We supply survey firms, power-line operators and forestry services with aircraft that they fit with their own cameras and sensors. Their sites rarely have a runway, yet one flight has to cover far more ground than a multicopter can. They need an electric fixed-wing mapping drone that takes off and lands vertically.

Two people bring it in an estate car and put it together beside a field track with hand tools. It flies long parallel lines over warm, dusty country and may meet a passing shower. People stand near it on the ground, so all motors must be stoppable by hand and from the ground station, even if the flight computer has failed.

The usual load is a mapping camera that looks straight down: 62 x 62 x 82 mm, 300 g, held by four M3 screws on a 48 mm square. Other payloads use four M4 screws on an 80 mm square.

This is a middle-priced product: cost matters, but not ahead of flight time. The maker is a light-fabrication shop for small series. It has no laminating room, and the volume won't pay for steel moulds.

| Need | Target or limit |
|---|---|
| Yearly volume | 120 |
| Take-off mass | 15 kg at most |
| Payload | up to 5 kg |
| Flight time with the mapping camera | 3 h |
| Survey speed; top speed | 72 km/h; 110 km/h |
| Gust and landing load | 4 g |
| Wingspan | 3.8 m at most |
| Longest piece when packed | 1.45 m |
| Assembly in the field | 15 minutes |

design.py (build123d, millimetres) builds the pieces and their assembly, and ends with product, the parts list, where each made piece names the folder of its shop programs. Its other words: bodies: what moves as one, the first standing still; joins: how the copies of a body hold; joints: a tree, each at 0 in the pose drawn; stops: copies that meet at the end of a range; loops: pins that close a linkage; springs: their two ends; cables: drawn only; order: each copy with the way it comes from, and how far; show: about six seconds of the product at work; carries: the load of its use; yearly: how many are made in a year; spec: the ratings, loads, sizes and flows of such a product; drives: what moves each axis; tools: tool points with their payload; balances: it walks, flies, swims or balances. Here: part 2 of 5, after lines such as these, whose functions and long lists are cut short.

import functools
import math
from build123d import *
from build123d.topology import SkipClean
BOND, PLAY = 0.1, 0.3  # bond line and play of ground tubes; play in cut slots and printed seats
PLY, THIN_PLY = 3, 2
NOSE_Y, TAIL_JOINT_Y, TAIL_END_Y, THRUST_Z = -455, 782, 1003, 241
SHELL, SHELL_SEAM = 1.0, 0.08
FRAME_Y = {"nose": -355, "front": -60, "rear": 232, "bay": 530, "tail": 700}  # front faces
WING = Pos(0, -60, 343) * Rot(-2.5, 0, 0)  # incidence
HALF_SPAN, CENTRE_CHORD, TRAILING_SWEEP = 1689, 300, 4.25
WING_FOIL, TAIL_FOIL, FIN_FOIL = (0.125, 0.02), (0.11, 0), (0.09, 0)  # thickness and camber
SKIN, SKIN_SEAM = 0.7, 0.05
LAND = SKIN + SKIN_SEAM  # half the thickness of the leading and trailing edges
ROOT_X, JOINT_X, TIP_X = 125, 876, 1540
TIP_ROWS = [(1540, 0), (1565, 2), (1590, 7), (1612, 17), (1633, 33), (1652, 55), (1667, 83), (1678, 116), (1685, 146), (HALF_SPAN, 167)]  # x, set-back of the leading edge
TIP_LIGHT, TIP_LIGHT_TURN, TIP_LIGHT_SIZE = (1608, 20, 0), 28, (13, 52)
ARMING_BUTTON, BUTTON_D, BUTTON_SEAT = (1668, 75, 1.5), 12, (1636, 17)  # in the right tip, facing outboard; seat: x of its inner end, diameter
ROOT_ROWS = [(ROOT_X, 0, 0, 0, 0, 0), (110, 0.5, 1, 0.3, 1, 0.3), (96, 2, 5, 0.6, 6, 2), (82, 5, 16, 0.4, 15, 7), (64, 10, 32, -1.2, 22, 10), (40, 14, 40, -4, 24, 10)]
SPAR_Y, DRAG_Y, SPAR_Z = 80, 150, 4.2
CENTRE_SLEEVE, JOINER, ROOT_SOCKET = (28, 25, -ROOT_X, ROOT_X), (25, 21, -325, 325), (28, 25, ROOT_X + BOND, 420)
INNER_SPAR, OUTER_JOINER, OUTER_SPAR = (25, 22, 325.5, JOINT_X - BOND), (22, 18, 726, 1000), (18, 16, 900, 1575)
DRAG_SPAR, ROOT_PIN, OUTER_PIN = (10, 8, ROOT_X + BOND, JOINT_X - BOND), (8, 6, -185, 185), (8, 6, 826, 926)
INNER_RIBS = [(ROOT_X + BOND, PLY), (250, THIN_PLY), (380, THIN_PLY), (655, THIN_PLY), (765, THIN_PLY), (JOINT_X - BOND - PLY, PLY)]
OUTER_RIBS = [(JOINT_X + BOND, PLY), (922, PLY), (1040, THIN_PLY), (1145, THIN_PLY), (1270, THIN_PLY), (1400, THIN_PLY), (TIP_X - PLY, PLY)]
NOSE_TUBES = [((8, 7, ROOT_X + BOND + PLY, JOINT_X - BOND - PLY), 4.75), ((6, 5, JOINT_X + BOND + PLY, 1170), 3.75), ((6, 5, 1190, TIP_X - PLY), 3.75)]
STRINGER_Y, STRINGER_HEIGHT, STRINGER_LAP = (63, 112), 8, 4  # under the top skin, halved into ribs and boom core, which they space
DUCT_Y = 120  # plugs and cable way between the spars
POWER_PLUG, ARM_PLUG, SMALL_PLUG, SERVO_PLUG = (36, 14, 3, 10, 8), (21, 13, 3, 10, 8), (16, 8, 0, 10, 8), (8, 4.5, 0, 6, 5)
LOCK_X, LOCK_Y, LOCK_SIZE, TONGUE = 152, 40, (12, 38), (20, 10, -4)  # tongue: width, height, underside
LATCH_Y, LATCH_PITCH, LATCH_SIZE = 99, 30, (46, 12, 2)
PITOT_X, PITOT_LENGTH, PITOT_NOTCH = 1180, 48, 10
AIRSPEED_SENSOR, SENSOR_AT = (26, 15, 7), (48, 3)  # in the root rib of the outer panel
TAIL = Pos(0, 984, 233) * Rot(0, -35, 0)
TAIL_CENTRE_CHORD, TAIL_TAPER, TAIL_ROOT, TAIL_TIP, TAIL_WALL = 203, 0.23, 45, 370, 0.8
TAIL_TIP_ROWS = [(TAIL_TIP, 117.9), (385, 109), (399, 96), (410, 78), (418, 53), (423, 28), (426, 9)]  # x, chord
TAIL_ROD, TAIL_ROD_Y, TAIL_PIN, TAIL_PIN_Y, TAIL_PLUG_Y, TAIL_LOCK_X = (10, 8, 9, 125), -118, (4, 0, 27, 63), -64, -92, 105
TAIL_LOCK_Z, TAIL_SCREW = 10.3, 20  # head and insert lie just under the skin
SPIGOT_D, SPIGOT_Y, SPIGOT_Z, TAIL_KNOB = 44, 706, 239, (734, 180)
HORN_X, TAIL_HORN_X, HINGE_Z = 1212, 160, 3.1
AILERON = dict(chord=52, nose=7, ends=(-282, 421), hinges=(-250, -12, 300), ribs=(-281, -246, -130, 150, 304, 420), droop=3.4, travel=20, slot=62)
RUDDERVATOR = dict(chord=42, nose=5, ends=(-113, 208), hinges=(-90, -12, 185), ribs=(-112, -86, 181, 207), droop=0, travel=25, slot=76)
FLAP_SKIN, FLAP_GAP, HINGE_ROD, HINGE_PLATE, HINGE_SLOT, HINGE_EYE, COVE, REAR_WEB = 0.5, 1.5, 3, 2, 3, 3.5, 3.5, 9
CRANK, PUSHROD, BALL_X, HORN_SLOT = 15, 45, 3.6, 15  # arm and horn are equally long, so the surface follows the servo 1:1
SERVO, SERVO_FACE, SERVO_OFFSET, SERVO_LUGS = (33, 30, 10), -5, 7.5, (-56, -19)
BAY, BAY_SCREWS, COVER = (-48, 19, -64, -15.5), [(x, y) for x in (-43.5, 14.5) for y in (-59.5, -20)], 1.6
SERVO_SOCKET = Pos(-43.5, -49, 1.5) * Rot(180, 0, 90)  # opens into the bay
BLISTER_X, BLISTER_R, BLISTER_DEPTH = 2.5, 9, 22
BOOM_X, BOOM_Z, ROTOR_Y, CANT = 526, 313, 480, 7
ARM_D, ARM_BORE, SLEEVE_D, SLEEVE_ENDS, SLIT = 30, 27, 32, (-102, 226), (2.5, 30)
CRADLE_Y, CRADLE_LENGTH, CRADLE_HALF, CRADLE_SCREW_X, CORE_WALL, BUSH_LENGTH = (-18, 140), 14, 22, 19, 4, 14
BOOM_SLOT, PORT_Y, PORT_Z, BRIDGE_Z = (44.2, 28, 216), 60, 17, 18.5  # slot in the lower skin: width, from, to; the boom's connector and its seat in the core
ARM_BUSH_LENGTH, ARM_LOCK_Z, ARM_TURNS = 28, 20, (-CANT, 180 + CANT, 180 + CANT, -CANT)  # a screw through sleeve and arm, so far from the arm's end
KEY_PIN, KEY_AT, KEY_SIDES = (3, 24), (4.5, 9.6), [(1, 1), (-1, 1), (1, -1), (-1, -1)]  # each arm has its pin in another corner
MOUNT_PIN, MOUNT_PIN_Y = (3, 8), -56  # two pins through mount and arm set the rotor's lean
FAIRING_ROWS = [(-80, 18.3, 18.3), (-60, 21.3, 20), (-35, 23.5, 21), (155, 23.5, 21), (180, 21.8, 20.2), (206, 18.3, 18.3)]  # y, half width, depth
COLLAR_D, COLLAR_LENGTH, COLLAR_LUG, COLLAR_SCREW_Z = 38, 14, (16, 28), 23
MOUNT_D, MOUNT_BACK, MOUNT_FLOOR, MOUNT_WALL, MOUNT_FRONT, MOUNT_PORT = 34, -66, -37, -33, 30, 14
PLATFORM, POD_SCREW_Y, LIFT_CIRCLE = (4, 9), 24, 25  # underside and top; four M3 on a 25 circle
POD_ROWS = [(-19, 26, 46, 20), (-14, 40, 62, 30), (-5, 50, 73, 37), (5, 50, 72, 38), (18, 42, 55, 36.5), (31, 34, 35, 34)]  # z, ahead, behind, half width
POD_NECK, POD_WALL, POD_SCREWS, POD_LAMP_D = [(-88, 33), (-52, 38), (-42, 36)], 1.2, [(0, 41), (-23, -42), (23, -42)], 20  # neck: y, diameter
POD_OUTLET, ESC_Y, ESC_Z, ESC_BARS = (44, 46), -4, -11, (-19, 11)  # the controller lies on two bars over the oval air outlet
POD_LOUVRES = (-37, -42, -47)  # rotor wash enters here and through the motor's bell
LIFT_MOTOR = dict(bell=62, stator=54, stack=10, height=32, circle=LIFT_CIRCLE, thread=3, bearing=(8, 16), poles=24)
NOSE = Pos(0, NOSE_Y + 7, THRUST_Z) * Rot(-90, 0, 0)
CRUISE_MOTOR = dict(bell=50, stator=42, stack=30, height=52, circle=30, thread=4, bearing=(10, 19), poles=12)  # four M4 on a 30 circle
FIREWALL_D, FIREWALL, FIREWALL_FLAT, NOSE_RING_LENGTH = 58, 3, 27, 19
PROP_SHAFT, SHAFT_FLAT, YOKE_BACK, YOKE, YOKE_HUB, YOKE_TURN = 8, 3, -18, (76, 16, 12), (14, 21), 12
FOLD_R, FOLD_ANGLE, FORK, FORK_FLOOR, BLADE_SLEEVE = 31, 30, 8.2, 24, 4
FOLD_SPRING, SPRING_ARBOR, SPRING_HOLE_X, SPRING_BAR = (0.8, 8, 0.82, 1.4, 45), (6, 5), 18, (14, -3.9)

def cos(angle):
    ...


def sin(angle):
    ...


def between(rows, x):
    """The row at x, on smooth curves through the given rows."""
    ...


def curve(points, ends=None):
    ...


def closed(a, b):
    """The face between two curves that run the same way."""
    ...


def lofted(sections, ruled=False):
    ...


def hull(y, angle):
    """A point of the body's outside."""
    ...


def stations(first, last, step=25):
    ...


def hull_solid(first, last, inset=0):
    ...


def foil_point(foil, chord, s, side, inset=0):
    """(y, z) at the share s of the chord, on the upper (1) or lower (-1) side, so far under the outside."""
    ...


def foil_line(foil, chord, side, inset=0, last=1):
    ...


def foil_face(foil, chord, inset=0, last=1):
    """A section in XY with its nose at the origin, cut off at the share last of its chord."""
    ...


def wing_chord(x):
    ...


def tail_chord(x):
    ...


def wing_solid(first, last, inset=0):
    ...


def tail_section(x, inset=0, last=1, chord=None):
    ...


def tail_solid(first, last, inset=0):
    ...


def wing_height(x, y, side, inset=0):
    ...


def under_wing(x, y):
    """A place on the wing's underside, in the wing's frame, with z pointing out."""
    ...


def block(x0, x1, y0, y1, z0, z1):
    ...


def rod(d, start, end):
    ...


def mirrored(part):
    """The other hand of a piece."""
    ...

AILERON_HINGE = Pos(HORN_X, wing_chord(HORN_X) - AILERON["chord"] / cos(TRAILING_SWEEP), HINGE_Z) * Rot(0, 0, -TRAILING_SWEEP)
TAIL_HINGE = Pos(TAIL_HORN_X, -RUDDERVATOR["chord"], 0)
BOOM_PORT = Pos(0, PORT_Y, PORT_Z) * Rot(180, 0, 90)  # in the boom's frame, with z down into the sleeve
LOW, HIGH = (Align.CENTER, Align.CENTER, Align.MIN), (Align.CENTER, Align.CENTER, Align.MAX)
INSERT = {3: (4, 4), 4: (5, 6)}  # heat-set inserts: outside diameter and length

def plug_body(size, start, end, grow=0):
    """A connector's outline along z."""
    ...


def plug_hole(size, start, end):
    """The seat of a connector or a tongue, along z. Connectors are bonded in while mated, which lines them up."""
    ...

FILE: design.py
def spanwise(x, y, z=0):
    """A place in a wing's or tail panel's frame, with z outboard and x along the chord."""
    return Plane((x, y, z), x_dir=(0, 1, 0), z_dir=(1, 0, 0)).location


def root_section(x, ahead, behind, above, below, drop, inset=0):
    chord, sides = wing_chord(x) + ahead + behind, []
    for side, swell in ((1, 1 + above / 23), (-1, 1 + below / 14)):
        outside, inside = (foil_line(WING_FOIL, chord, side, depth, 0.9 if inset else 1) for depth in (0, inset))
        sides.append(curve([(y - ahead, (z0 - side * LAND) * (swell - 1) + z - drop * (y / chord) ** 2) for (_, z0), (y, z) in zip(outside, inside)]))
    return Plane.YZ.offset(x) * closed(*sides)


@functools.cache
def make_left_root_fairing():
    """Blends the wing into the body and carries the root plug and the locking tongue; in the wing's frame."""
    width, height, underside = TONGUE
    with BuildPart() as hollow:
        loft([root_section(*row, inset=1.1) for row in ROOT_ROWS])
        add(block(ROOT_X - 2.5, ROOT_X + 1, -50, 400, -60, 60), mode=Mode.SUBTRACT)
        add([rod(tube[0] + 3, (ROOT_X - 18, y, SPAR_Z), (ROOT_X, y, SPAR_Z)) for tube, y in ((CENTRE_SLEEVE, SPAR_Y), (ROOT_PIN, DRAG_Y))], mode=Mode.SUBTRACT)
    with BuildPart() as fairing:
        loft([root_section(*row) for row in ROOT_ROWS])
        add(hollow.part, mode=Mode.SUBTRACT)
        add(WING.inverse() * hull_solid(-100, 300, -BOND), mode=Mode.SUBTRACT)
        add([rod(tube[0] + BOND, (0, y, SPAR_Z), (ROOT_X + 1, y, SPAR_Z)) for tube, y in ((CENTRE_SLEEVE, SPAR_Y), (ROOT_PIN, DRAG_Y))], mode=Mode.SUBTRACT)
        add(spanwise(ROOT_X, DUCT_Y, SPAR_Z) * plug_hole(POWER_PLUG, -12, 1), mode=Mode.SUBTRACT)
        with BuildSketch(Plane.XY.offset(underside)):
            Polygon((ROOT_X - 1, LOCK_Y - width / 2), (LOCK_X + 6, LOCK_Y - width / 2), (LOCK_X + 11, LOCK_Y - width / 4), (LOCK_X + 11, LOCK_Y + width / 4),
                    (LOCK_X + 6, LOCK_Y + width / 2), (ROOT_X - 1, LOCK_Y + width / 2), align=None)
            with Locations((LOCK_X, LOCK_Y)):
                Circle(INSERT[4][0] / 2, mode=Mode.SUBTRACT)
        extrude(amount=height)
        chamfer(fairing.edges().filter_by(Axis.Y).group_by(Axis.X)[-1], 2)  # rides up onto the root lock
    return fairing.part


def make_right_root_fairing():
    return mirrored(make_left_root_fairing())


def bay_outline(grow=0):
    """A servo's opening, in the hinge frame."""
    with BuildSketch() as outline:
        with Locations(((BAY[0] + BAY[1]) / 2, (BAY[2] + BAY[3]) / 2)):
            RectangleRounded(BAY[1] - BAY[0] + 2 * grow, BAY[3] - BAY[2] + 2 * grow, 4 + grow)
    return outline.sketch.face()


def upright(face, low=-40, high=40):
    return Solid.extrude(Pos(0, 0, low - face.center().Z) * face, (0, 0, high - low))


def skin_notches(outer, hand):
    """For the aileron, and on the left for the pitot tube."""
    with BuildSketch() as notches:
        with Locations(AILERON_HINGE * Pos(AILERON["ends"][0] - FLAP_GAP, -COVE, -HINGE_Z)):
            RectangleRounded(TIP_X - HORN_X - AILERON["ends"][0] + 12, AILERON["chord"] + 14, 3.2, align=Align.MIN)
        if hand > 0:
            with Locations((PITOT_X, 0)):
                Circle(PITOT_NOTCH / 2)
    return notches.faces() if outer else []


def skin_plan(outer, side, hand):
    """What is left of a skin after routing, seen from above."""
    first, last = (JOINT_X + BOND, TIP_X - BOND) if outer else (ROOT_X + BOND, JOINT_X - BOND)
    with BuildSketch() as plan:
        Polygon((first, 0), (last, 0), (last, wing_chord(last)), (first, wing_chord(first)), align=None)
        for notch in skin_notches(outer, hand):
            add(notch, mode=Mode.SUBTRACT)
        if side < 0:
            with Locations((JOINT_X + (1 if outer else -1) * LATCH_PITCH / 2, LATCH_Y)):
                Circle(2.25, mode=Mode.SUBTRACT)
        if side < 0 and outer:
            add(AILERON_HINGE * Pos(0, 0, -HINGE_Z) * bay_outline(), mode=Mode.SUBTRACT)
        if side < 0 and not outer:
            with Locations((BOOM_X, (BOOM_SLOT[1] + BOOM_SLOT[2]) / 2)):
                RectangleRounded(BOOM_SLOT[0], BOOM_SLOT[2] - BOOM_SLOT[1], 3.2, mode=Mode.SUBTRACT)
            with Locations((LOCK_X, LOCK_Y)):
                SlotOverall(LOCK_SIZE[1], LOCK_SIZE[0], rotation=90, mode=Mode.SUBTRACT)
    return plan.sketch.face()


def skin_section(x, side):
    outside, inside = (foil_line(WING_FOIL, wing_chord(x), side, depth) for depth in (0, SKIN))
    nose = Wire.make_polygon([inside[0], (SKIN, side * SKIN_SEAM), outside[0]], close=False)  # bevelled for the bead of resin
    return Plane.YZ.offset(x) * Face(Wire([curve(outside), Edge.make_line(outside[-1], inside[-1]), curve(inside), *nose.edges()]))


def wing_skin(outer, side, hand):
    """The upper (side 1) or lower skin of the inner or outer panel, for the left (hand 1) or right wing."""
    plan = skin_plan(outer, side, hand)
    box = plan.bounding_box()
    with BuildPart() as skin:
        loft([skin_section(x, side) for x in (box.min.X, box.max.X)], ruled=True)
        for cutout in [*skin_notches(outer, hand), *map(Face, plan.inner_wires())]:
            add(upright(cutout), mode=Mode.SUBTRACT)
    return skin.part if hand > 0 else mirrored(skin.part)


def make_left_inner_top_skin():
    return wing_skin(False, 1, 1)


def make_left_inner_bottom_skin():
    return wing_skin(False, -1, 1)


def make_left_outer_top_skin():
    return wing_skin(True, 1, 1)


def make_left_outer_bottom_skin():
    return wing_skin(True, -1, 1)


def make_right_inner_top_skin():
    return wing_skin(False, 1, -1)


def make_right_inner_bottom_skin():
    return wing_skin(False, -1, -1)


def make_right_outer_top_skin():
    return wing_skin(True, 1, -1)


def make_right_outer_bottom_skin():
    return wing_skin(True, -1, -1)


def stringer_top(x, y):
    return min(wing_height(x, y + step, 1) for step in (-1, 1)) - SKIN - 0.06


def core_walls():
    return [(x, CORE_WALL) for x in (BOOM_X - CRADLE_HALF, BOOM_X + CRADLE_HALF - CORE_WALL)]


def make_stringer(y, outer=False):
    """From end rib to end rib; x along the span, y up."""
    first, *crossed, last = OUTER_RIBS if outer else INNER_RIBS
    top = [(x, stringer_top(x, y)) for x in stations(sum(first), last[0], 120)]
    with BuildPart() as stringer:
        with BuildSketch():
            Polygon(*[(x, z - STRINGER_HEIGHT) for x, z in top], *top[::-1], align=None)
            for x, thickness in crossed + ([] if outer else core_walls()):
                with Locations((x + thickness / 2, stringer_top(x, y) - STRINGER_LAP + BOND)):
                    Rectangle(thickness + PLAY, 10, align=(Align.CENTER, Align.MAX), mode=Mode.SUBTRACT)
        extrude(amount=THIN_PLY / 2, both=True)
    return stringer.part


def make_rib(x, thickness):
    """The rib whose inboard face is at x; x along the chord, y up."""
    chord = wing_chord(x + thickness)
    tubes = [(SPAR_Y, [ROOT_SOCKET, INNER_SPAR] if x < JOINT_X else [OUTER_JOINER, OUTER_SPAR]), (DRAG_Y, [DRAG_SPAR] if x < JOINT_X else [OUTER_PIN])]
    has_flap = x > HORN_X + AILERON["ends"][0]
    end = (AILERON_HINGE * Pos((x + thickness - HORN_X + 1) / cos(TRAILING_SWEEP), -REAR_WEB - PLY - 0.03)).position.Y if has_flap else 0.93 * chord
    with BuildPart() as rib:
        with BuildSketch():
            add(foil_face(WING_FOIL, chord, SKIN + 0.08, 0.93))
            with Locations((end, 0)):
                Rectangle(200, 60, align=(Align.MIN, Align.CENTER), mode=Mode.SUBTRACT)
            for y, sizes in tubes:
                for d in [tube[0] for tube in sizes if tube[2] <= x + 0.01 < tube[3]][:1]:
                    with Locations((y, SPAR_Z)):
                        Circle((d + BOND) / 2, mode=Mode.SUBTRACT)
            if x < ROOT_X + 1:
                with Locations((DUCT_Y, SPAR_Z)):
                    RectangleRounded(POWER_PLUG[0] + PLAY, POWER_PLUG[1] + PLAY, POWER_PLUG[2] + PLAY / 2, mode=Mode.SUBTRACT)
                with Locations((LOCK_Y, TONGUE[2] + TONGUE[1] / 2)):
                    Rectangle(TONGUE[0] + 3 * PLAY, TONGUE[1] + 3 * PLAY, mode=Mode.SUBTRACT)
            elif abs(x - JOINT_X) < 2 * PLY:
                with Locations((DUCT_Y, SPAR_Z)):
                    Rectangle(SMALL_PLUG[0] + PLAY, SMALL_PLUG[1] + PLAY, mode=Mode.SUBTRACT)
                if x > JOINT_X:
                    with Locations(SENSOR_AT):
                        RectangleRounded(AIRSPEED_SENSOR[0] + PLAY, AIRSPEED_SENSOR[1] + PLAY, 2.5, mode=Mode.SUBTRACT)
            else:
                with Locations((DUCT_Y - 2 if end > 150 else (SPAR_Y + 10 + end) / 2, SPAR_Z)):
                    SlotOverall(min(38, end - SPAR_Y - 20), 0.065 * chord - 2, mode=Mode.SUBTRACT)  # cable way
                with Locations((42, SPAR_Z - 1.4)):
                    SlotOverall(38, 0.075 * chord - 3.5, mode=Mode.SUBTRACT)
            for (d, _, first, last), y in NOSE_TUBES:
                if first < x + 0.5 < last:
                    with Locations((y, 0)):
                        Circle((d + BOND) / 2, mode=Mode.SUBTRACT)
                        Rectangle(10, 20, align=(Align.MAX, Align.CENTER), mode=Mode.SUBTRACT)
            if (x, thickness) in INNER_RIBS[1:-1] + OUTER_RIBS[1:-1]:
                with Locations(*[(y, stringer_top(x, y) - STRINGER_LAP) for y in STRINGER_Y[:2 if x < JOINT_X else 1]]):
                    Rectangle(THIN_PLY + PLAY, 10, align=(Align.CENTER, Align.MIN), mode=Mode.SUBTRACT)
            if chord > 255:
                with Locations((DRAG_Y + 32, SPAR_Z)):
                    SlotOverall(40, 0.075 * chord - 11, mode=Mode.SUBTRACT)
        extrude(amount=thickness / 2, both=True)
    return rib.part


def make_rear_web():
    """Closes the outer panel ahead of the aileron and carries its hinges; x along the hinge, y up."""
    ends = [(x - HORN_X + 1) / cos(TRAILING_SWEEP) for x in (OUTER_RIBS[1][0] + PLY + BOND, TIP_X - 0.5)]
    spots = [(x, (AILERON_HINGE * Pos(x, -REAR_WEB)).position) for x in stations(*ends, 200)]
    edges = [[(x, wing_height(p.X, p.Y, side) - side * (SKIN + 0.08) - HINGE_Z) for x, p in spots] for side in (-1, 1)]
    with BuildPart() as web:
        with BuildSketch():
            Polygon(*edges[0], *edges[1][::-1], align=None)
            with Locations(*[(x, 0) for x in AILERON["hinges"]]):
                Rectangle(HINGE_PLATE + PLAY, 6 + PLAY, mode=Mode.SUBTRACT)
        extrude(amount=PLY / 2, both=True)
    return web.part


def tip_section(x, back, inset=0):
    chord = wing_chord(x) - back
    return Plane.YZ.offset(x) * Pos(back, 0) * foil_face(WING_FOIL, chord, inset, 0.85 if inset else 1)


def tip_light_place():
    return Pos(*TIP_LIGHT) * Rot(0, 0, TIP_LIGHT_TURN)


def capsule(d, length):
    """A round-ended rod along x."""
    with BuildPart() as body:
        with BuildSketch():
            SlotOverall(length, d)
            split(bisect_by=Plane.XZ)
        revolve(axis=Axis.X)
    return body.part


@functools.cache
def make_left_wing_tip():
    notch = AILERON["ends"][1] + FLAP_GAP
    with BuildPart() as hollow:
        loft([tip_section(x, 1.06 * back, 0.9) for x, back in TIP_ROWS[:-3]])
        add(block(TIP_X - 1, TIP_X + 1.5, -10, 250, -30, 30), mode=Mode.SUBTRACT)
        add(AILERON_HINGE * block(0, notch + 1, -REAR_WEB - 1, 100, -30, 30), mode=Mode.SUBTRACT)
        add(rod(OUTER_SPAR[0] + 2, (TIP_X, SPAR_Y, SPAR_Z), (TIP_X + 14, SPAR_Y, SPAR_Z)), mode=Mode.SUBTRACT)
        add(tip_light_place() * capsule(TIP_LIGHT_SIZE[0] + 2.4, TIP_LIGHT_SIZE[1] + 2.4), mode=Mode.SUBTRACT)
    with BuildPart() as tip:
        loft([tip_section(*row) for row in TIP_ROWS])
        add(hollow.part, mode=Mode.SUBTRACT)
        add(AILERON_HINGE * block(0, notch, -COVE, 100, -30, 30), mode=Mode.SUBTRACT)
        add(AILERON_HINGE * block(0, notch, -REAR_WEB + 1, 0, 0.4 - AILERON["nose"], AILERON["nose"] - 0.4), mode=Mode.SUBTRACT)  # cove
        add(rod(OUTER_SPAR[0] + BOND, (TIP_X - 1, SPAR_Y, SPAR_Z), (OUTER_SPAR[3] + 1, SPAR_Y, SPAR_Z)), mode=Mode.SUBTRACT)
        add(rod(8, (TIP_X - 1, 42, 3), (TIP_X + 4, 42, 3)), mode=Mode.SUBTRACT)  # cable and powder
        add(tip_light_place() * capsule(TIP_LIGHT_SIZE[0] + 2 * BOND, TIP_LIGHT_SIZE[1] + 2 * BOND), mode=Mode.SUBTRACT)
        add(tip_light_place() * block(-TIP_LIGHT_SIZE[1] / 2 - 0.2, TIP_LIGHT_SIZE[1] / 2 + 0.2, -20, 0, -15, 15), mode=Mode.SUBTRACT)
        add(tip_light_place() * rod(4, (0, 0, 1), (0, 12, 1)), mode=Mode.SUBTRACT)
    return tip.part


def make_right_wing_tip():
    """Also has the seat of the arming button."""
    (x, y, z), (inner, d) = ARMING_BUTTON, BUTTON_SEAT
    with BuildPart() as tip:
        add(make_left_wing_tip())
        add(rod(d, (inner, y, z), (x, y, z)))
        add(rod(BUTTON_D + BOND, (inner - 1, y, z), (x + 1, y, z)), mode=Mode.SUBTRACT)
    return mirrored(tip.part)


def wing_slice(x, length, inset=0):
    """A short piece of wing with the section of x, about its own middle: it suits both sides."""
    return Solid.extrude(Plane.YZ.offset(-length / 2) * foil_face(WING_FOIL, wing_chord(x), inset, 0.9 if inset else 1), (length, 0, 0))


def make_root_lock():
    """Flush seat of the screw that pins the wing to the root tongue."""
    with BuildPart() as flange:
        add(wing_slice(LOCK_X + 9, 18, SKIN + 0.08))
        add(block(-10, 10, LOCK_Y - 23, LOCK_Y + 23, -30, TONGUE[2] - BOND), mode=Mode.INTERSECT)
    with BuildPart() as lock:
        with BuildSketch(Plane.XY.offset(TONGUE[2] - 2)):
            with Locations((0, LOCK_Y)):
                SlotOverall(LOCK_SIZE[1] - 0.4, LOCK_SIZE[0] - 0.4, rotation=90)
        extrude(amount=-20)
        add(wing_slice(LOCK_X, 18), mode=Mode.INTERSECT)
        add(flange.part)
        with Locations(lock_screw_place()):
            CounterSinkHole(2.25, 4.48, 20, 90)
            Cylinder(4.48, 3, align=LOW, mode=Mode.SUBTRACT)
    return lock.part


def lock_screw_place():
    return Pos(0, LOCK_Y, round(wing_height(LOCK_X, LOCK_Y, -1)) + 0.5) * Rot(180, 0, 0)


def make_latch_block(way):
    """Bonded between the skins, inboard (-1) or outboard (1) of the panel joint."""
    with BuildPart() as anchor:
        add(wing_slice(JOINT_X + way * LATCH_PITCH / 2 + 6, 12, SKIN + 0.06))
        add(block(-7, 7, LATCH_Y - 6, LATCH_Y + 6, -30, 30), mode=Mode.INTERSECT)
        add(Pos(-JOINT_X, 0, 0) * under_wing(JOINT_X, LATCH_Y) * rod(INSERT[3][0], (0, 0, 1), (0, 0, -11)), mode=Mode.SUBTRACT)
    return anchor.part


def make_wing_latch():
    """Swings about the inboard screw and hooks under the outboard one; both screws clamp it."""
    with BuildSketch() as slot:
        with Locations((-LATCH_PITCH / 2, 0)):
            Circle(LATCH_PITCH + 1.7)
            Circle(LATCH_PITCH - 1.7, mode=Mode.SUBTRACT)
        Rectangle(LATCH_SIZE[0], LATCH_SIZE[1], align=(Align.MIN, Align.MIN), mode=Mode.INTERSECT)
        with Locations((LATCH_PITCH / 2 - 0.5, LATCH_SIZE[1] / 2)):
            Rectangle(4, 4, rotation=45)  # lead-in
    with BuildPart() as latch:
        with BuildSketch():
            SlotOverall(LATCH_SIZE[0], LATCH_SIZE[1])
            with GridLocations(LATCH_PITCH, 0, 2, 1):
                Circle(1.7, mode=Mode.SUBTRACT)
            add(slot.sketch, mode=Mode.SUBTRACT)
        extrude(amount=LATCH_SIZE[2] / 2, both=True)
    return latch.part


def make_pitot_socket():
    with BuildPart() as plug:
        with BuildSketch(Plane.XY.offset(-15)):
            Circle(PITOT_NOTCH / 2 - 0.2)
        extrude(amount=30)
        add(wing_slice(PITOT_X, 20), mode=Mode.INTERSECT)
    with BuildPart() as socket:
        add(wing_slice(PITOT_X + 9, 18, SKIN + 0.08))
        add(block(-10, 10, 2, 18, -30, 30), mode=Mode.INTERSECT)
        add(plug.part)
        with Locations(Pos(0, 3, 0) * Rot(90, 0, 0)):
            Cone(4.4, 3.2, 15, align=LOW)
        add(rod(4 + BOND, (0, -15, 0), (0, 20, 0)), mode=Mode.SUBTRACT)
    return socket.part


# ======== Control surfaces and their drives, in the hinge frames ========

def flap_taper(flap):
    """Half the angle between a surface's flat sides."""
    return math.degrees(math.asin((flap["nose"] - FLAP_SKIN - 0.03) / flap["chord"]))


def flap_leg(flap):
    return flap["chord"] * cos(flap_taper(flap))


def flap_wedge(flap, radius, leg, breaks=()):
    """The edges of a round nose about the hinge with two flat sides; x aft, y up. The nose is parted at the angles in breaks."""
    def nose(angle):
        return Vector(-radius * cos(angle), radius * sin(angle))

    a = flap_taper(flap)
    angles = [90 + a, *breaks, -90 - a]
    return [Edge.make_line(nose(90 + a) + Vector(cos(a), -sin(a)) * leg, nose(90 + a)),
            *(Edge.make_three_point_arc(nose(p), nose((p + q) / 2), nose(q)) for p, q in zip(angles, angles[1:])),
            Edge.make_line(nose(-90 - a), nose(-90 - a) + Vector(cos(a), sin(a)) * leg)]


def nose_slot(flap, x, width, first, last, leg=0):
    """A slot round the nose between two angles from straight ahead (upward is positive), and on along the lower side."""
    points = [(0, 0), *((-12 * cos(a), 12 * sin(a)) for a in (first, (2 * first + last) / 3, (first + 2 * last) / 3, last))]
    if leg:
        a = flap_taper(flap)
        points += [(points[-1][0] + leg * cos(a), points[-1][1] + leg * sin(a)), (leg * cos(a) + 3 * sin(a), leg * sin(a) - 3 * cos(a))]
    return Solid.extrude(Plane.YZ.offset(x - width / 2) * Face(Wire.make_polygon(points)), (width, 0, 0))


def flap_skin(flap):
    """One sheet, rolled hot round the nose and bonded shut at the trailing edge."""
    outside, inside = (flap_wedge(flap, r, flap_leg(flap), (flap["slot"], 0, -flap["slot"])) for r in (flap["nose"], flap["nose"] - FLAP_SKIN))
    section = Face(Wire([*outside, *inside, Edge.make_line(outside[0] @ 0, inside[0] @ 0), Edge.make_line(outside[-1] @ 1, inside[-1] @ 1)]))
    with SkipClean(), BuildPart() as skin:
        extrude(Plane.YZ.offset(flap["ends"][0]) * section, amount=flap["ends"][1] - flap["ends"][0], dir=(1, 0, 0), clean=False)
        add([nose_slot(flap, x, HINGE_SLOT, flap["slot"], -flap["slot"]) for x in flap["hinges"]], mode=Mode.SUBTRACT, clean=False)
        add(nose_slot(flap, 0, HINGE_PLATE + PLAY, 0, -90 - flap_taper(flap), HORN_SLOT), mode=Mode.SUBTRACT, clean=False)
    return skin.part


def make_left_aileron_skin():
    return flap_skin(AILERON)


def make_right_aileron_skin():
    return mirrored(flap_skin(AILERON))


def make_left_ruddervator_skin():
    return flap_skin(RUDDERVATOR)


def make_right_ruddervator_skin():
    return mirrored(flap_skin(RUDDERVATOR))


def flap_core(flap, leg):
    outline = flap_wedge(flap, flap["nose"] - FLAP_SKIN - 0.06, leg)
    return Face(Wire([*outline, Edge.make_line(outline[-1] @ 1, outline[0] @ 0)]))


def flap_rib(flap):
    with BuildPart() as rib:
        with BuildSketch():
            add(flap_core(flap, 0.78 * flap_leg(flap)))
            Circle((HINGE_ROD + BOND) / 2, mode=Mode.SUBTRACT)
        extrude(amount=THIN_PLY / 2, both=True)
    return rib.part


def make_aileron_rib():
    return flap_rib(AILERON)


def make_ruddervator_rib():
    return flap_rib(RUDDERVATOR)


def horn(flap):
    eye = (CRANK * sin(flap["droop"]), -CRANK * cos(flap["droop"]))
    with BuildPart() as lever:
        with BuildSketch():
            add(flap_core(flap, HORN_SLOT - 1.5))
            Polygon((0.3, -1), (0.3, -flap["nose"] - 2), (eye[0] - 2.7, eye[1] + 1.3), (eye[0] + 2.3, eye[1] - 1.9), (HORN_SLOT - 2, -flap["nose"]), (HORN_SLOT - 2, -1), align=None)
            with Locations(eye):
                Circle(3)
                Circle(1.05, mode=Mode.SUBTRACT)
            Circle((HINGE_ROD + BOND) / 2, mode=Mode.SUBTRACT)
        extrude(amount=HINGE_PLATE / 2, both=True)
    return lever.part


def make_aileron_horn():
    return horn(AILERON)


def make_ruddervator_horn():
    return horn(RUDDERVATOR)


def make_hinge_bracket():
    with BuildPart() as bracket:
        with BuildSketch():
            Circle(HINGE_EYE)
            Rectangle(REAR_WEB, 2 * HINGE_EYE, align=(Align.MAX, Align.CENTER))
            Rectangle(REAR_WEB + PLY, 6, align=(Align.MAX, Align.CENTER))  # tongue
            Circle(HINGE_ROD / 2, mode=Mode.SUBTRACT)
        extrude(amount=HINGE_PLATE / 2, both=True)
    return bracket.part


def lug_spots():
    return [(SERVO_FACE - SERVO[0] / 2, y) for y in SERVO_LUGS]


def cover_screws(height):
    """Places of a cover's screws; height gives the underside at a point of the hinge frame."""
    return [Pos(x, y, height(x, y) + 0.25) * Rot(180, 0, 0) for x, y in BAY_SCREWS]


def aileron_bay_height(x, y):
    p = (AILERON_HINGE * Pos(x, y)).position
    return wing_height(p.X, p.Y, -1) - HINGE_Z


def tail_bay_height(x, y):
    chord = tail_chord(TAIL_HORN_X + x)
    return foil_point(TAIL_FOIL, chord, 1 + (y - RUDDERVATOR["chord"]) / chord, -1)[1]


def servo_pocket(seat):
    """The room of a servo and its cover: all of the opening but the posts, which end on the solid seat."""
    with BuildPart() as posts:
        with Locations(*[(x, y, 0) for x, y in BAY_SCREWS]):
            Box(10, 10, 60)
        add(seat, mode=Mode.INTERSECT)
        add([block(x - 3.5, x + 3.5, y - (3 if y > -PUSHROD else 10), y + (10 if y > -PUSHROD else 3), 1, 30) for x, y in lug_spots()])
        add(SERVO_SOCKET * plug_body(SERVO_PLUG, -30, 0, 4))
    with BuildPart() as pocket:
        add(upright(bay_outline(), -25, 25))
        add(posts.part, mode=Mode.SUBTRACT)
        add([rod(1.5, (x, y, -20), (x, y, 3.5)) for x, y in BAY_SCREWS])
        add([rod(1.7, (x, y, 0), (x, y, 6)) for x, y in lug_spots()])
        add(SERVO_SOCKET * plug_hole(SERVO_PLUG, -SERVO_PLUG[3], 1))
        add(Pos(SERVO_SOCKET.position) * rod(4.5, (0, 0, SERVO_PLUG[3] / 2), (-10, 0, SERVO_PLUG[3] / 2)))  # loom
    return pocket.part


def aileron_bay_solid(inset):
    return AILERON_HINGE.inverse() * wing_solid(HORN_X - 70, HORN_X + 40, inset)


def tail_bay_solid(inset):
    return TAIL_HINGE.inverse() * tail_solid(TAIL_HORN_X - 70, TAIL_HORN_X + 40, inset)


@functools.cache
def make_left_servo_frame():
    with BuildPart() as frame:
        add(upright(bay_outline(2)))
        add(aileron_bay_solid(SKIN + 0.08), mode=Mode.INTERSECT)
        add(servo_pocket(aileron_bay_solid(COVER)), mode=Mode.SUBTRACT)
    return frame.part


def make_right_servo_frame():
    return mirrored(make_left_servo_frame())


def blister(inset):
    with BuildPart() as bulge:
        with BuildSketch(Plane.XY.offset(inset - BLISTER_DEPTH)):
            with Locations((BLISTER_X, BAY[2] + 2.5 + 45)):
                SlotOverall(90 - 2 * inset, 2 * (BLISTER_R - inset), rotation=90)
        extrude(amount=BLISTER_DEPTH - 2 * inset)
        fillet(bulge.edges().group_by(Axis.Z)[0], BLISTER_R - inset - 0.5)
    return bulge.part


def servo_cover(solid, height):
    """Flush plate with a blister over the arm and the pushrod."""
    with BuildPart() as cover:
        add(solid(0))
        add(blister(0))
        add(upright(bay_outline(-0.3), -30, 0), mode=Mode.INTERSECT)
        add(solid(COVER), mode=Mode.SUBTRACT)
        add(blister(1), mode=Mode.SUBTRACT)
        with Locations(*cover_screws(height)):
            CounterSinkHole(1.1, 2, 4, 90)
            Cylinder(2, 2, align=LOW, mode=Mode.SUBTRACT)
    return cover.part


@functools.cache
def make_left_aileron_cover():
    return servo_cover(aileron_bay_solid, aileron_bay_height)


def make_right_aileron_cover():
    return mirrored(make_left_aileron_cover())


@functools.cache
def make_left_tail_cover():
    return servo_cover(tail_bay_solid, tail_bay_height)


def make_right_tail_cover():
    return mirrored(make_left_tail_cover())


# ======== Tail ========

def tail_tubes():
    return (TAIL_ROD, TAIL_ROD_Y), (TAIL_PIN, TAIL_PIN_Y)


@functools.cache
def make_left_tail_panel():
    hinge = -RUDDERVATOR["chord"]
    with BuildPart() as hollow:
        add(tail_solid(TAIL_ROOT + 2, TAIL_TIP + 1, TAIL_WALL))
        add(block(0, 400, hinge - REAR_WEB - 1, 0, -20, 20), mode=Mode.SUBTRACT)
        add([block(x, x + 1, -200, 0, -20, 20) for x in (230, 300, TAIL_TIP - 1)], mode=Mode.SUBTRACT)  # ribs
        add([block(TAIL_HORN_X + x - 4, TAIL_HORN_X + x + 4, hinge - REAR_WEB - PLY - 1, 0, -20, 20) for x in RUDDERVATOR["hinges"]], mode=Mode.SUBTRACT)
        add([rod(tube[0] + 2.4, (0, y, 0), (tube[3] - 1, y, 0)) for tube, y in tail_tubes()], mode=Mode.SUBTRACT)
        add(block(0, TAIL_ROD[3] - 1, TAIL_ROD_Y - 0.6, TAIL_ROD_Y + 0.6, -20, 20), mode=Mode.SUBTRACT)  # web above and below the rod
        add(rod(9, (TAIL_LOCK_X, TAIL_ROD_Y, 20), (TAIL_LOCK_X, TAIL_ROD_Y, -20)), mode=Mode.SUBTRACT)
        add(TAIL_HINGE * upright(bay_outline(1.2)), mode=Mode.SUBTRACT)
    with BuildPart() as pocket:
        add(TAIL_HINGE * tail_bay_solid(TAIL_WALL))
        add(block(0, 400, -200, 0, -30, 0))
        add(TAIL_HINGE * servo_pocket(tail_bay_solid(COVER)), mode=Mode.INTERSECT)
    with BuildPart() as panel:
        loft([tail_section(x) for x in (TAIL_ROOT + BOND, TAIL_TIP)], ruled=True)
        add(block(0, 400, hinge - COVE, 1, -20, 20), mode=Mode.SUBTRACT)
        add(block(0, 400, hinge - REAR_WEB, 0, 0.4 - RUDDERVATOR["nose"], RUDDERVATOR["nose"] - 0.4), mode=Mode.SUBTRACT)  # cove
        add(hollow.part, mode=Mode.SUBTRACT)
        add(pocket.part, mode=Mode.SUBTRACT)
        add([rod(tube[0] + BOND, (0, y, 0), (tube[3] + 1, y, 0)) for tube, y in tail_tubes()], mode=Mode.SUBTRACT)
        add(spanwise(TAIL_ROOT, TAIL_PLUG_Y) * plug_hole(SMALL_PLUG, -1, 4), mode=Mode.SUBTRACT)
        add([rod(7, (x - 3, -80, 0), (x + 4, -80, 0)) for x in (TAIL_HORN_X + BAY[1], 230, 300, TAIL_TIP - 1)], mode=Mode.SUBTRACT)  # powder leaves here
        add([TAIL_HINGE * Pos(x, -REAR_WEB, 0) * Rot(90, 0, 0) * plug_hole((HINGE_PLATE, 6), -1, PLY + BOND) for x in RUDDERVATOR["hinges"]], mode=Mode.SUBTRACT)
        with Locations(Pos(TAIL_LOCK_X, TAIL_ROD_Y, -TAIL_LOCK_Z) * Rot(180, 0, 0)):  # a screw passes through the rod
            CounterSinkHole(1.6, 3.36, 2 * TAIL_LOCK_Z, 90)
            Cylinder(3.36, 2, align=LOW, mode=Mode.SUBTRACT)
        add(rod(INSERT[3][0], (TAIL_LOCK_X, TAIL_ROD_Y, TAIL_LOCK_Z - INSERT[3][1]), (TAIL_LOCK_X, TAIL_ROD_Y, 20)), mode=Mode.SUBTRACT)
    return panel.part


def make_right_tail_panel():
    return mirrored(make_left_tail_panel())


def make_tail_tip():
    """The same on both sides; its hollow peg enters the panel's last rib."""
    with BuildPart() as hollow:
        loft([tail_section(x, TAIL_WALL + 0.1, 0.82, chord - 2.5) for x, chord in TAIL_TIP_ROWS[:4]])
        add(block(0, TAIL_TIP + 1, -200, 0, -20, 20), mode=Mode.SUBTRACT)
    with BuildPart() as tip:
        loft([tail_section(x, chord=chord) for x, chord in TAIL_TIP_ROWS])
        add(hollow.part, mode=Mode.SUBTRACT)
        add(rod(7 - BOND, (TAIL_TIP - 4, -80, 0), (TAIL_TIP + 0.5, -80, 0)))
        add(rod(4.5, (TAIL_TIP - 5, -80, 0), (TAIL_TIP + 3, -80, 0)), mode=Mode.SUBTRACT)
    return tip.part


def lengthwise(y, z):
    """A place on the centre line, with z aft and x to the left."""
    return Pos(0, y, z) * Rot(-90, 0, 0)


def make_tail_cone():
    """Plugs into the body with its spigot and carries both tail panels."""
    def pair(shape):
        return [TAIL * shape, (TAIL * shape).mirror(Plane.YZ)]

    with BuildPart() as hollow:
        add(hull_solid(TAIL_JOINT_Y + 2.5, TAIL_END_Y - 12, 1.1))
        add(pair(tail_solid(14, TAIL_ROOT - 2, 1.1)))
        add(pair(rod(TAIL_ROD[0] + 3, (-3, TAIL_ROD_Y, 0), (TAIL_ROOT, TAIL_ROD_Y, 0))), mode=Mode.SUBTRACT)
        add(pair(rod(TAIL_PIN[0] + 3, (TAIL_PIN[2], TAIL_PIN_Y, 0), (TAIL_ROOT, TAIL_PIN_Y, 0))), mode=Mode.SUBTRACT)
    with BuildPart() as cone:
        add(hull_solid(TAIL_JOINT_Y + BOND, TAIL_END_Y))
        add(pair(tail_solid(10, TAIL_ROOT)))
        add(rod(SPIGOT_D, (0, SPIGOT_Y, SPIGOT_Z), (0, TAIL_JOINT_Y + 1, SPIGOT_Z)))
        chamfer(cone.edges().group_by(Axis.Y)[0], 1)
        add(hollow.part, mode=Mode.SUBTRACT)
        add(rod(SPIGOT_D - 3, (0, SPIGOT_Y + 2.5, SPIGOT_Z), (0, TAIL_JOINT_Y + 4, SPIGOT_Z)), mode=Mode.SUBTRACT)
        add(rod(11, (2 - SPIGOT_D / 2 - 1, TAIL_KNOB[0], SPIGOT_Z), (8 - SPIGOT_D / 2, TAIL_KNOB[0], SPIGOT_Z)))
        add(rod(INSERT[4][0], (-SPIGOT_D, TAIL_KNOB[0], SPIGOT_Z), (0, TAIL_KNOB[0], SPIGOT_Z)), mode=Mode.SUBTRACT)
        add(lengthwise(SPIGOT_Y, SPIGOT_Z) * plug_hole(SMALL_PLUG, -1, 4), mode=Mode.SUBTRACT)
        for tube, y in tail_tubes():
            add(pair(rod(tube[0] + BOND, (tube[2] - 0.2, y, 0), (TAIL_ROOT + 1, y, 0))), mode=Mode.SUBTRACT)
        add(pair(spanwise(TAIL_ROOT, TAIL_PLUG_Y) * plug_hole(SMALL_PLUG, -4, 1)), mode=Mode.SUBTRACT)
        add(rod(9, (0, TAIL_END_Y - 15, 234), (0, TAIL_END_Y + 1, 234)), mode=Mode.SUBTRACT)  # drain and air outlet
    return cone.part


def make_tail_socket():
    knob = hull(*TAIL_KNOB).X
    with BuildPart() as post:
        add(rod(12, (knob, TAIL_KNOB[0], SPIGOT_Z), (0, TAIL_KNOB[0], SPIGOT_Z)))
        add(hull_solid(TAIL_KNOB[0] - 20, TAIL_KNOB[0] + 20, SHELL + BOND), mode=Mode.INTERSECT)
    with BuildPart() as socket:
        add(hull_solid(TAIL_JOINT_Y - 8, TAIL_JOINT_Y, SHELL + BOND))
        add(rod(SPIGOT_D + 3.2, (0, FRAME_Y["tail"], SPIGOT_Z), (0, TAIL_JOINT_Y - 1, SPIGOT_Z)))
        add(post.part)
        add(rod(SPIGOT_D + 0.3, (0, SPIGOT_Y - BOND, SPIGOT_Z), (0, TAIL_JOINT_Y + 1, SPIGOT_Z)), mode=Mode.SUBTRACT)
        add(rod(4.5, (knob - 1, TAIL_KNOB[0], SPIGOT_Z), (0, TAIL_KNOB[0], SPIGOT_Z)), mode=Mode.SUBTRACT)
        add(lengthwise(SPIGOT_Y, SPIGOT_Z) * plug_hole(SMALL_PLUG, -10, 1), mode=Mode.SUBTRACT)
    return socket.part


# ======== Booms and lift drives ========

def in_boom(shape):
    """A shape of the wing's frame, centred on x = 0, in the boom's frame."""
    return Pos(0, 0, -BOOM_Z) * WING * shape


def arm_lock_spots():
    return [y + math.copysign(BUSH_LENGTH / 2 + ARM_LOCK_Z, y) for y in CRADLE_Y]

def make_boom_core():
    """Crossed cradles: the spars pass through it and the boom sleeve lies under it."""
    with BuildPart() as core:
        add(in_boom(wing_slice(BOOM_X + CRADLE_HALF, 2 * CRADLE_HALF, SKIN + 0.06)))
        add(block(-30, 30, CRADLE_Y[0] - CRADLE_LENGTH / 2, CRADLE_Y[1] + CRADLE_LENGTH / 2, 0, 60), mode=Mode.INTERSECT)
        add(block(CORE_WALL - CRADLE_HALF, CRADLE_HALF - CORE_WALL, CRADLE_Y[0] - 2, CRADLE_Y[1] + 2, 0, 60), mode=Mode.SUBTRACT)
        add([in_boom(rod(tube[0] + 3, (-CRADLE_HALF + 1, y, SPAR_Z), (CRADLE_HALF - 1, y, SPAR_Z))) for tube, y in ((INNER_SPAR, SPAR_Y), (DRAG_SPAR, DRAG_Y))])
        add([block(-CRADLE_HALF, CRADLE_HALF, y - CRADLE_LENGTH / 2, y + CRADLE_LENGTH / 2, 0.4, 21) for y in CRADLE_Y])
        add(block(-CRADLE_HALF + 1, CRADLE_HALF - 1, PORT_Y - POWER_PLUG[0] / 2 - 4, PORT_Y + POWER_PLUG[0] / 2 + 4, BRIDGE_Z, BRIDGE_Z + PLY))
        add(BOOM_PORT * plug_hole(POWER_PLUG, -10, 0), mode=Mode.SUBTRACT)
        add([in_boom(block(-30, 30, y - (THIN_PLY + PLAY) / 2, y + (THIN_PLY + PLAY) / 2, stringer_top(BOOM_X + CRADLE_HALF, y) - STRINGER_LAP, 40)) for y in STRINGER_Y], mode=Mode.SUBTRACT)
        add(rod(SLEEVE_D, (0, -100, 0), (0, 200, 0)), mode=Mode.SUBTRACT)
        add([in_boom(rod(tube[0] + BOND, (-30, y, SPAR_Z), (30, y, SPAR_Z))) for tube, y in ((INNER_SPAR, SPAR_Y), (DRAG_SPAR, DRAG_Y))], mode=Mode.SUBTRACT)
        with BuildSketch(Plane(in_boom(spanwise(-30, DUCT_Y - 2, SPAR_Z)))):
            SlotOverall(38, 15)  # cable way
        extrude(amount=60, mode=Mode.SUBTRACT)
        with Locations(*[(side * CRADLE_SCREW_X, y, 0) for side in (1, -1) for y in CRADLE_Y]):
            Cylinder(1.15, 12, align=LOW, mode=Mode.SUBTRACT)
    return core.part


def make_boom_cap():
    with BuildPart() as cap:
        with BuildSketch(Plane.XZ):
            Circle(FAIRING_ROWS[2][2] - 1)
            Rectangle(2 * CRADLE_HALF, 12)
            Circle(SLEEVE_D / 2, mode=Mode.SUBTRACT)
            with Locations((0, -0.4)):
                Rectangle(60, 30, align=(Align.CENTER, Align.MIN), mode=Mode.SUBTRACT)  # gap to the cradle, so that the screws clamp
        extrude(amount=CRADLE_LENGTH / 2, both=True)
        with Locations((CRADLE_SCREW_X, 0, -6), (-CRADLE_SCREW_X, 0, -6)):
            Cylinder(1.6, 20, mode=Mode.SUBTRACT)
            Cylinder(3, 20, align=HIGH, mode=Mode.SUBTRACT)
        Cylinder(1.6, 30, align=HIGH, mode=Mode.SUBTRACT)  # anti-rotation screw
    return cap.part


def fairing_section(y, half, depth, inset=0):
    with BuildSketch(Plane.XZ.offset(-y)) as section:
        with Locations((0, inset - depth)):
            RectangleRounded(2 * (half - inset), 90, 2 * depth - half - 2.5 - inset, align=(Align.CENTER, Align.MIN))
    return section.sketch.face()


def make_boom_fairing():
    (first, *_), (last, *_) = FAIRING_ROWS[0], FAIRING_ROWS[-1]
    with BuildPart() as fairing:
        loft([fairing_section(*row) for row in FAIRING_ROWS], ruled=True)
        loft([fairing_section(*row, inset=1) for row in FAIRING_ROWS], ruled=True, mode=Mode.SUBTRACT)
        with BuildSketch(Plane.YZ):
            Polygon((first - 1, -30), (last + 1, -30), (last + 1, 10), (last - 9, 18.6), (first + 21, 29), (first - 1, 10), align=None)
        extrude(amount=30, both=True, mode=Mode.INTERSECT)
        add(in_boom(wing_slice(BOOM_X - 24, 60, -0.05)), mode=Mode.SUBTRACT)
        add(in_boom(Pos(0, 0, -0.1) * wing_slice(BOOM_X - 24, 60)), mode=Mode.SUBTRACT)
        with Locations(*[(0, y, 0) for y in CRADLE_Y]):
            Cylinder(1.6, 30, align=HIGH, mode=Mode.SUBTRACT)
        with Locations(*[(0, y, 0) for y in arm_lock_spots()]):
            Cylinder(4.25, 30, align=HIGH, mode=Mode.SUBTRACT)
    return fairing.part


def make_boom_sleeve():
    with BuildPart() as sleeve:
        with BuildSketch(Plane.XZ.offset(-SLEEVE_ENDS[1])):
            Circle(SLEEVE_D / 2)
            Circle(ARM_D / 2, mode=Mode.SUBTRACT)
        extrude(amount=SLEEVE_ENDS[1] - SLEEVE_ENDS[0])
        with BuildSketch():
            with Locations(*[(0, y) for y in SLEEVE_ENDS]):
                SlotOverall(2 * SLIT[1], SLIT[0], rotation=90)
        extrude(amount=SLEEVE_D, mode=Mode.SUBTRACT)
        add(BOOM_PORT * plug_hole(POWER_PLUG, 0, PORT_Z), mode=Mode.SUBTRACT)
        for spots, d in ((CRADLE_Y, 3.2), (arm_lock_spots(), 4.2)):
            with Locations(*[(0, y, 0) for y in spots]):
                Cylinder(d / 2, SLEEVE_D, align=HIGH, mode=Mode.SUBTRACT)
    return sleeve.part


def collar_outline():
    with BuildSketch() as outline:
        Circle(COLLAR_D / 2)
        RectangleRounded(COLLAR_LUG[0], COLLAR_LUG[1], 2, align=(Align.CENTER, Align.MIN))
        fillet([v for v in outline.vertices() if abs(math.hypot(v.X, v.Y) - COLLAR_D / 2) < 0.01 and v.Y > 1], 3)
    return outline.sketch


def make_boom_collar():
    """Squeezes the slit end of the sleeve onto an arm; z along the boom, y up."""
    with BuildPart() as collar:
        with BuildSketch():
            add(collar_outline())
            Circle(SLEEVE_D / 2 + 0.025, mode=Mode.SUBTRACT)
            Rectangle(SLIT[0], 40, align=(Align.CENTER, Align.MIN), mode=Mode.SUBTRACT)
        extrude(amount=COLLAR_LENGTH / 2, both=True)
        add(rod(4, (-COLLAR_LUG[0], COLLAR_SCREW_Z, 0), (COLLAR_LUG[0], COLLAR_SCREW_Z, 0)), mode=Mode.SUBTRACT)
        add(rod(4.5, (0, COLLAR_SCREW_Z, 0), (COLLAR_LUG[0], COLLAR_SCREW_Z, 0)), mode=Mode.SUBTRACT)
    return collar.part


def plug_bush(d, length):
    """Holds one half of an arm's connector; z along the boom."""
    with BuildPart() as bush:
        Cylinder(d / 2, length, align=LOW)
        chamfer(bush.edges().filter_by(GeomType.CIRCLE), 0.6)
        add(plug_hole(ARM_PLUG, -1, length + 1), mode=Mode.SUBTRACT)
    return bush.part


def make_arm_bush():
    """Bonded into the arm with the lock screw in place, which turns it right."""
    with BuildPart() as bush:
        add(plug_bush(ARM_BORE - PLAY, ARM_BUSH_LENGTH))
        with GridLocations(2 * KEY_AT[0], 2 * KEY_AT[1], 2, 2):
            Cylinder((KEY_PIN[0] + BOND) / 2, KEY_PIN[1] / 2, align=LOW, mode=Mode.SUBTRACT)
        add(rod(INSERT[4][0], (0, 0, ARM_LOCK_Z), (0, -ARM_D, ARM_LOCK_Z)), mode=Mode.SUBTRACT)
    return bush.part


def make_sleeve_bush():
    """About its middle. It goes in four ways round, and takes only the arm whose pin meets its hole; the anti-rotation screw holds it."""
    with BuildPart() as bush:
        add(Pos(0, 0, -BUSH_LENGTH / 2) * plug_bush(ARM_D - PLAY, BUSH_LENGTH))
        with Locations(*[Pos(*KEY_AT, way * BUSH_LENGTH / 2) * Rot(90 - 90 * way, 0, 0) for way in (1, -1)]):
            CounterSinkHole((KEY_PIN[0] + 0.2) / 2, 2.2, BUSH_LENGTH / 2, 90)
        add([rod(2.3, (0, way * ARM_D, 0), (0, way * (ARM_PLUG[1] / 2 + 1), 0)) for way in (1, -1)], mode=Mode.SUBTRACT)
    return bush.part


def make_motor_mount():
    """A turned socket for the arm, milled to a platform for the motor."""
    port = MOUNT_PORT / 2
    with BuildPart() as mount:
        with BuildSketch():
            Polygon((ARM_D / 2 + 0.5, MOUNT_BACK), (MOUNT_D / 2, MOUNT_BACK), (MOUNT_D / 2, MOUNT_FRONT), (0, MOUNT_FRONT), (0, MOUNT_WALL + 1), (port, MOUNT_WALL + 1),
                    (port, MOUNT_FLOOR), (ARM_D / 2, MOUNT_FLOOR), (ARM_D / 2, MOUNT_BACK + 0.5), align=None)
        revolve(axis=Axis.Y)
        add(block(-20, 20, MOUNT_WALL, 40, PLATFORM[1], 20), mode=Mode.SUBTRACT)
        add(block(-20, 20, MOUNT_WALL, 40, -20, PLATFORM[0]), mode=Mode.SUBTRACT)
        with Locations(*[Pos(x, y, PLATFORM[0]) * Rot(180, 0, 0) for x, y in motor_screw_spots(LIFT_MOTOR)]):
            CounterSinkHole(1.7, 3.36, 10, 90)
        with Locations((0, 0, PLATFORM[1])):
            Hole(5, 10)  # room for the shaft's circlip
        with Locations((0, POD_SCREW_Y, PLATFORM[1])):
            Hole(1.5, 10)
        with Locations((0, MOUNT_PIN_Y, 0)):
            Hole((MOUNT_PIN[0] + BOND) / 2)
    return mount.part


def pod_section(z, ahead, behind, half):
    points = [(half * sin(a), (ahead - behind) / 2 * cos(a) ** 2 + (ahead + behind) / 2 * cos(a), z) for a in range(0, 360, 30)]
    return Face(Wire([Edge.make_spline([Vector(p) for p in points], periodic=True, parameters=list(range(13)))]))


@functools.cache
def pod_solid(inset=0):
    """The pod's outside, or what lies so far under it; the wall is thicker at the rim of the floor."""
    def row(z):
        wall = 1.5 * inset if z < POD_ROWS[1][0] else inset
        return [size - wall * math.hypot(1, above - below) for size, above, below in zip(*(between(POD_ROWS, z + step) for step in (0, 0.5, -0.5)))]

    return lofted([pod_section(z, *row(z)) for z in stations(POD_ROWS[0][0] + inset, POD_ROWS[-1][0] - inset, 7)])


@functools.cache
def pod_shell():
    with BuildPart() as pod:
        add(pod_solid())
        with BuildSketch():
            Polygon((0, POD_NECK[0][0]), *[(d / 2, y) for y, d in POD_NECK], (0, POD_NECK[-1][0]), align=None)
        revolve(axis=Axis.Y)
        add(pod_solid(POD_WALL), mode=Mode.SUBTRACT)
        add(rod(LIFT_MOTOR["bell"] + 2, (0, 0, 10), (0, 0, 40)), mode=Mode.SUBTRACT)
        add(rod(ARM_D + 0.2, (0, -100, 0), (0, MOUNT_WALL, 0)), mode=Mode.SUBTRACT)
        add(rod(MOUNT_D + 0.2, (0, MOUNT_BACK - 0.2, 0), (0, MOUNT_WALL, 0)), mode=Mode.SUBTRACT)
    return pod.part


def pod_bosses(spots, d, low, high):
    with BuildPart() as bosses:
        add([rod(d, (x, y, low), (x, y, high)) for x, y in spots])
        add(pod_solid(POD_WALL / 2), mode=Mode.INTERSECT)
    return bosses.part


def make_pod_top():
    with BuildPart() as top:
        add(pod_shell())
        split(bisect_by=Plane.XY)
        add(pod_bosses(POD_SCREWS, 6.5, 0, 30))
        with Locations(*POD_SCREWS):
            Cylinder(0.85, 8, align=LOW, mode=Mode.SUBTRACT)
        with BuildSketch():
            with Locations(*[(0, y) for y in POD_LOUVRES]):
                SlotOverall(28, 3)
        extrude(amount=40, mode=Mode.SUBTRACT)
    return top.part


def make_pod_bottom():
    floor, (across, along) = POD_ROWS[0][0], (size / 2 for size in POD_OUTLET)
    with BuildPart() as inside:
        with BuildSketch(Plane.XY.offset(floor)):
            with Locations((0, ESC_Y)):
                Ellipse(across + POD_WALL, along + POD_WALL)
        extrude(amount=4)  # lip
        add(pod_solid(POD_WALL / 2), mode=Mode.INTERSECT)
    with BuildPart() as bars:
        add([block(-40, 40, y - 2, y + 2, ESC_Z - 3, ESC_Z) for y in ESC_BARS])
        add(pod_solid(POD_WALL / 2), mode=Mode.INTERSECT)
    with BuildPart() as bottom:
        add(pod_shell())
        split(bisect_by=Plane.XY, keep=Keep.BOTTOM)
        add(inside.part)
        with BuildSketch(Plane.XY.offset(floor - 1)):
            with Locations((0, ESC_Y)):
                Ellipse(across, along)
        extrude(amount=6, mode=Mode.SUBTRACT)  # cooling air and rain leave here
        with BuildSketch(Plane.XY.offset(floor + 1)):
            with Locations((0, ESC_Y)):
                Rectangle(3, 2 * along + 1)
                Circle(POD_LAMP_D / 2 + 1.5)
                Circle((POD_LAMP_D + PLAY) / 2, mode=Mode.SUBTRACT)
        extrude(amount=3)  # the lamp's ring on a spine
        add(bars.part)
        add(pod_bosses(POD_SCREWS, 7, floor, 0))
        add(pod_bosses([(0, POD_SCREW_Y)], 8.6, floor, PLATFORM[0]))
        with Locations(*[Pos(x, y, -3) * Rot(180, 0, 0) for x, y in POD_SCREWS]):
            Cylinder(1.2, 4, align=HIGH, mode=Mode.SUBTRACT)
            Cylinder(2.4, 20, align=LOW, mode=Mode.SUBTRACT)
        with Locations(Pos(0, POD_SCREW_Y, PLATFORM[0] - 3) * Rot(180, 0, 0)):
            Cylinder(1.7, 4, align=HIGH, mode=Mode.SUBTRACT)
            Cylinder(3.2, 30, align=LOW, mode=Mode.SUBTRACT)
    return bottom.part


# ======== Cruise drive ========

def firewall_outline(grow=0):
    with BuildSketch() as outline:
        Circle(FIREWALL_D / 2 + grow)
        with Locations((0, FIREWALL_FLAT + grow)):
            Rectangle(60, 20, align=(Align.CENTER, Align.MIN), mode=Mode.SUBTRACT)  # flat against the motor's torque
    return outline.sketch


def make_nose_ring():
    """Bonded into the nose; the firewall pulls against its lip."""
    with BuildPart() as ring:
        add(NOSE.inverse() * hull_solid(NOSE_Y, NOSE_Y + NOSE_RING_LENGTH, SHELL + 1.7 * BOND))
        extrude(Plane.XY.offset(-FIREWALL) * firewall_outline(BOND), amount=30, mode=Mode.SUBTRACT)
        with Locations((0, 0, 2)):
            Cone(FIREWALL_D / 2 + 1.5, FIREWALL_D / 2 + 5.5, 10.5, align=LOW, mode=Mode.SUBTRACT)
        Cylinder(FIREWALL_D / 2 - 5, 30, mode=Mode.SUBTRACT)
    return ring.part


def make_firewall():
    with BuildPart() as wall:
        with BuildSketch():
            add(firewall_outline())
            Circle(7, mode=Mode.SUBTRACT)
            with PolarLocations(CRUISE_MOTOR["circle"] / 2, 4, 45):
                Circle(2.25, mode=Mode.SUBTRACT)
            with PolarLocations(18.5, 4):
                Circle(4.5, mode=Mode.SUBTRACT)  # cooling air
        extrude(amount=FIREWALL)
    return wall.part


def make_yoke():
    """x along its arms, z = 0 on the shaft's shoulder, -z forward."""
    length, width, height = YOKE
    with BuildPart() as yoke:
        with BuildSketch():
            RectangleRounded(length, width, 2)
            with GridLocations(2 * FORK_FLOOR + 20, 0, 2, 1):
                RectangleRounded(20, FORK, 1.5, mode=Mode.SUBTRACT)
        extrude(amount=-height)
        Cylinder(YOKE_HUB[0] / 2, YOKE_HUB[1], align=HIGH)
        Cylinder(PROP_SHAFT / 2, YOKE_HUB[1], align=HIGH, mode=Mode.SUBTRACT)
        for x in (FOLD_R, -FOLD_R):
            with Locations(Pos(x, math.copysign(width / 2, x), -height / 2) * Rot(math.copysign(90, -x), 0, 0)):
                Hole(1.5, width)
                Hole(1.6, width / 2)
        with PolarLocations(0, 2), Locations(lengthwise(width / 2, (FOLD_SPRING[1] - height) / 2) * Pos(SPRING_HOLE_X, 0, 0)):
            CounterSinkHole(0.5, 1.25, 5, 90)  # spring's leg
        add(rod(4, (0, 0, -height / 2), (0, width, -height / 2)), mode=Mode.SUBTRACT)  # set screw
    return yoke.part


def spring_layout():
    """In a fork's frame: y of the coil's first turn, its wrap in degrees, and the length of the leg that reaches the folded blade."""
    wire, coil, *_ = FOLD_SPRING
    reach = math.hypot(*SPRING_BAR)
    heading = 90 - FOLD_ANGLE + math.degrees(math.atan2(SPRING_BAR[1], SPRING_BAR[0]) - math.asin(coil / 2 / reach))
    return YOKE[1] / 2 + wire / 2 + 0.05, 5 * 360 - heading, math.sqrt(reach ** 2 - (coil / 2) ** 2)


def spring_corners():
    """Tip, corner and start of the coil at the yoke; end of the coil, corner and tip at the blade."""
    _, coil, pitch, *_ = FOLD_SPRING
    first, wrap, leg = spring_layout()
    last, x = first + pitch * wrap / 360, SPRING_HOLE_X - FOLD_R
    end = Vector(coil / 2 * sin(wrap), last, coil / 2 * cos(wrap))
    bar = end + Vector(cos(wrap), 0, -sin(wrap)) * leg
    return [Vector(x, first - 4, coil / 2), Vector(x, first, coil / 2), Vector(0, first, coil / 2)], [end, bar, Vector(bar.X, -FORK / 2, bar.Z)]
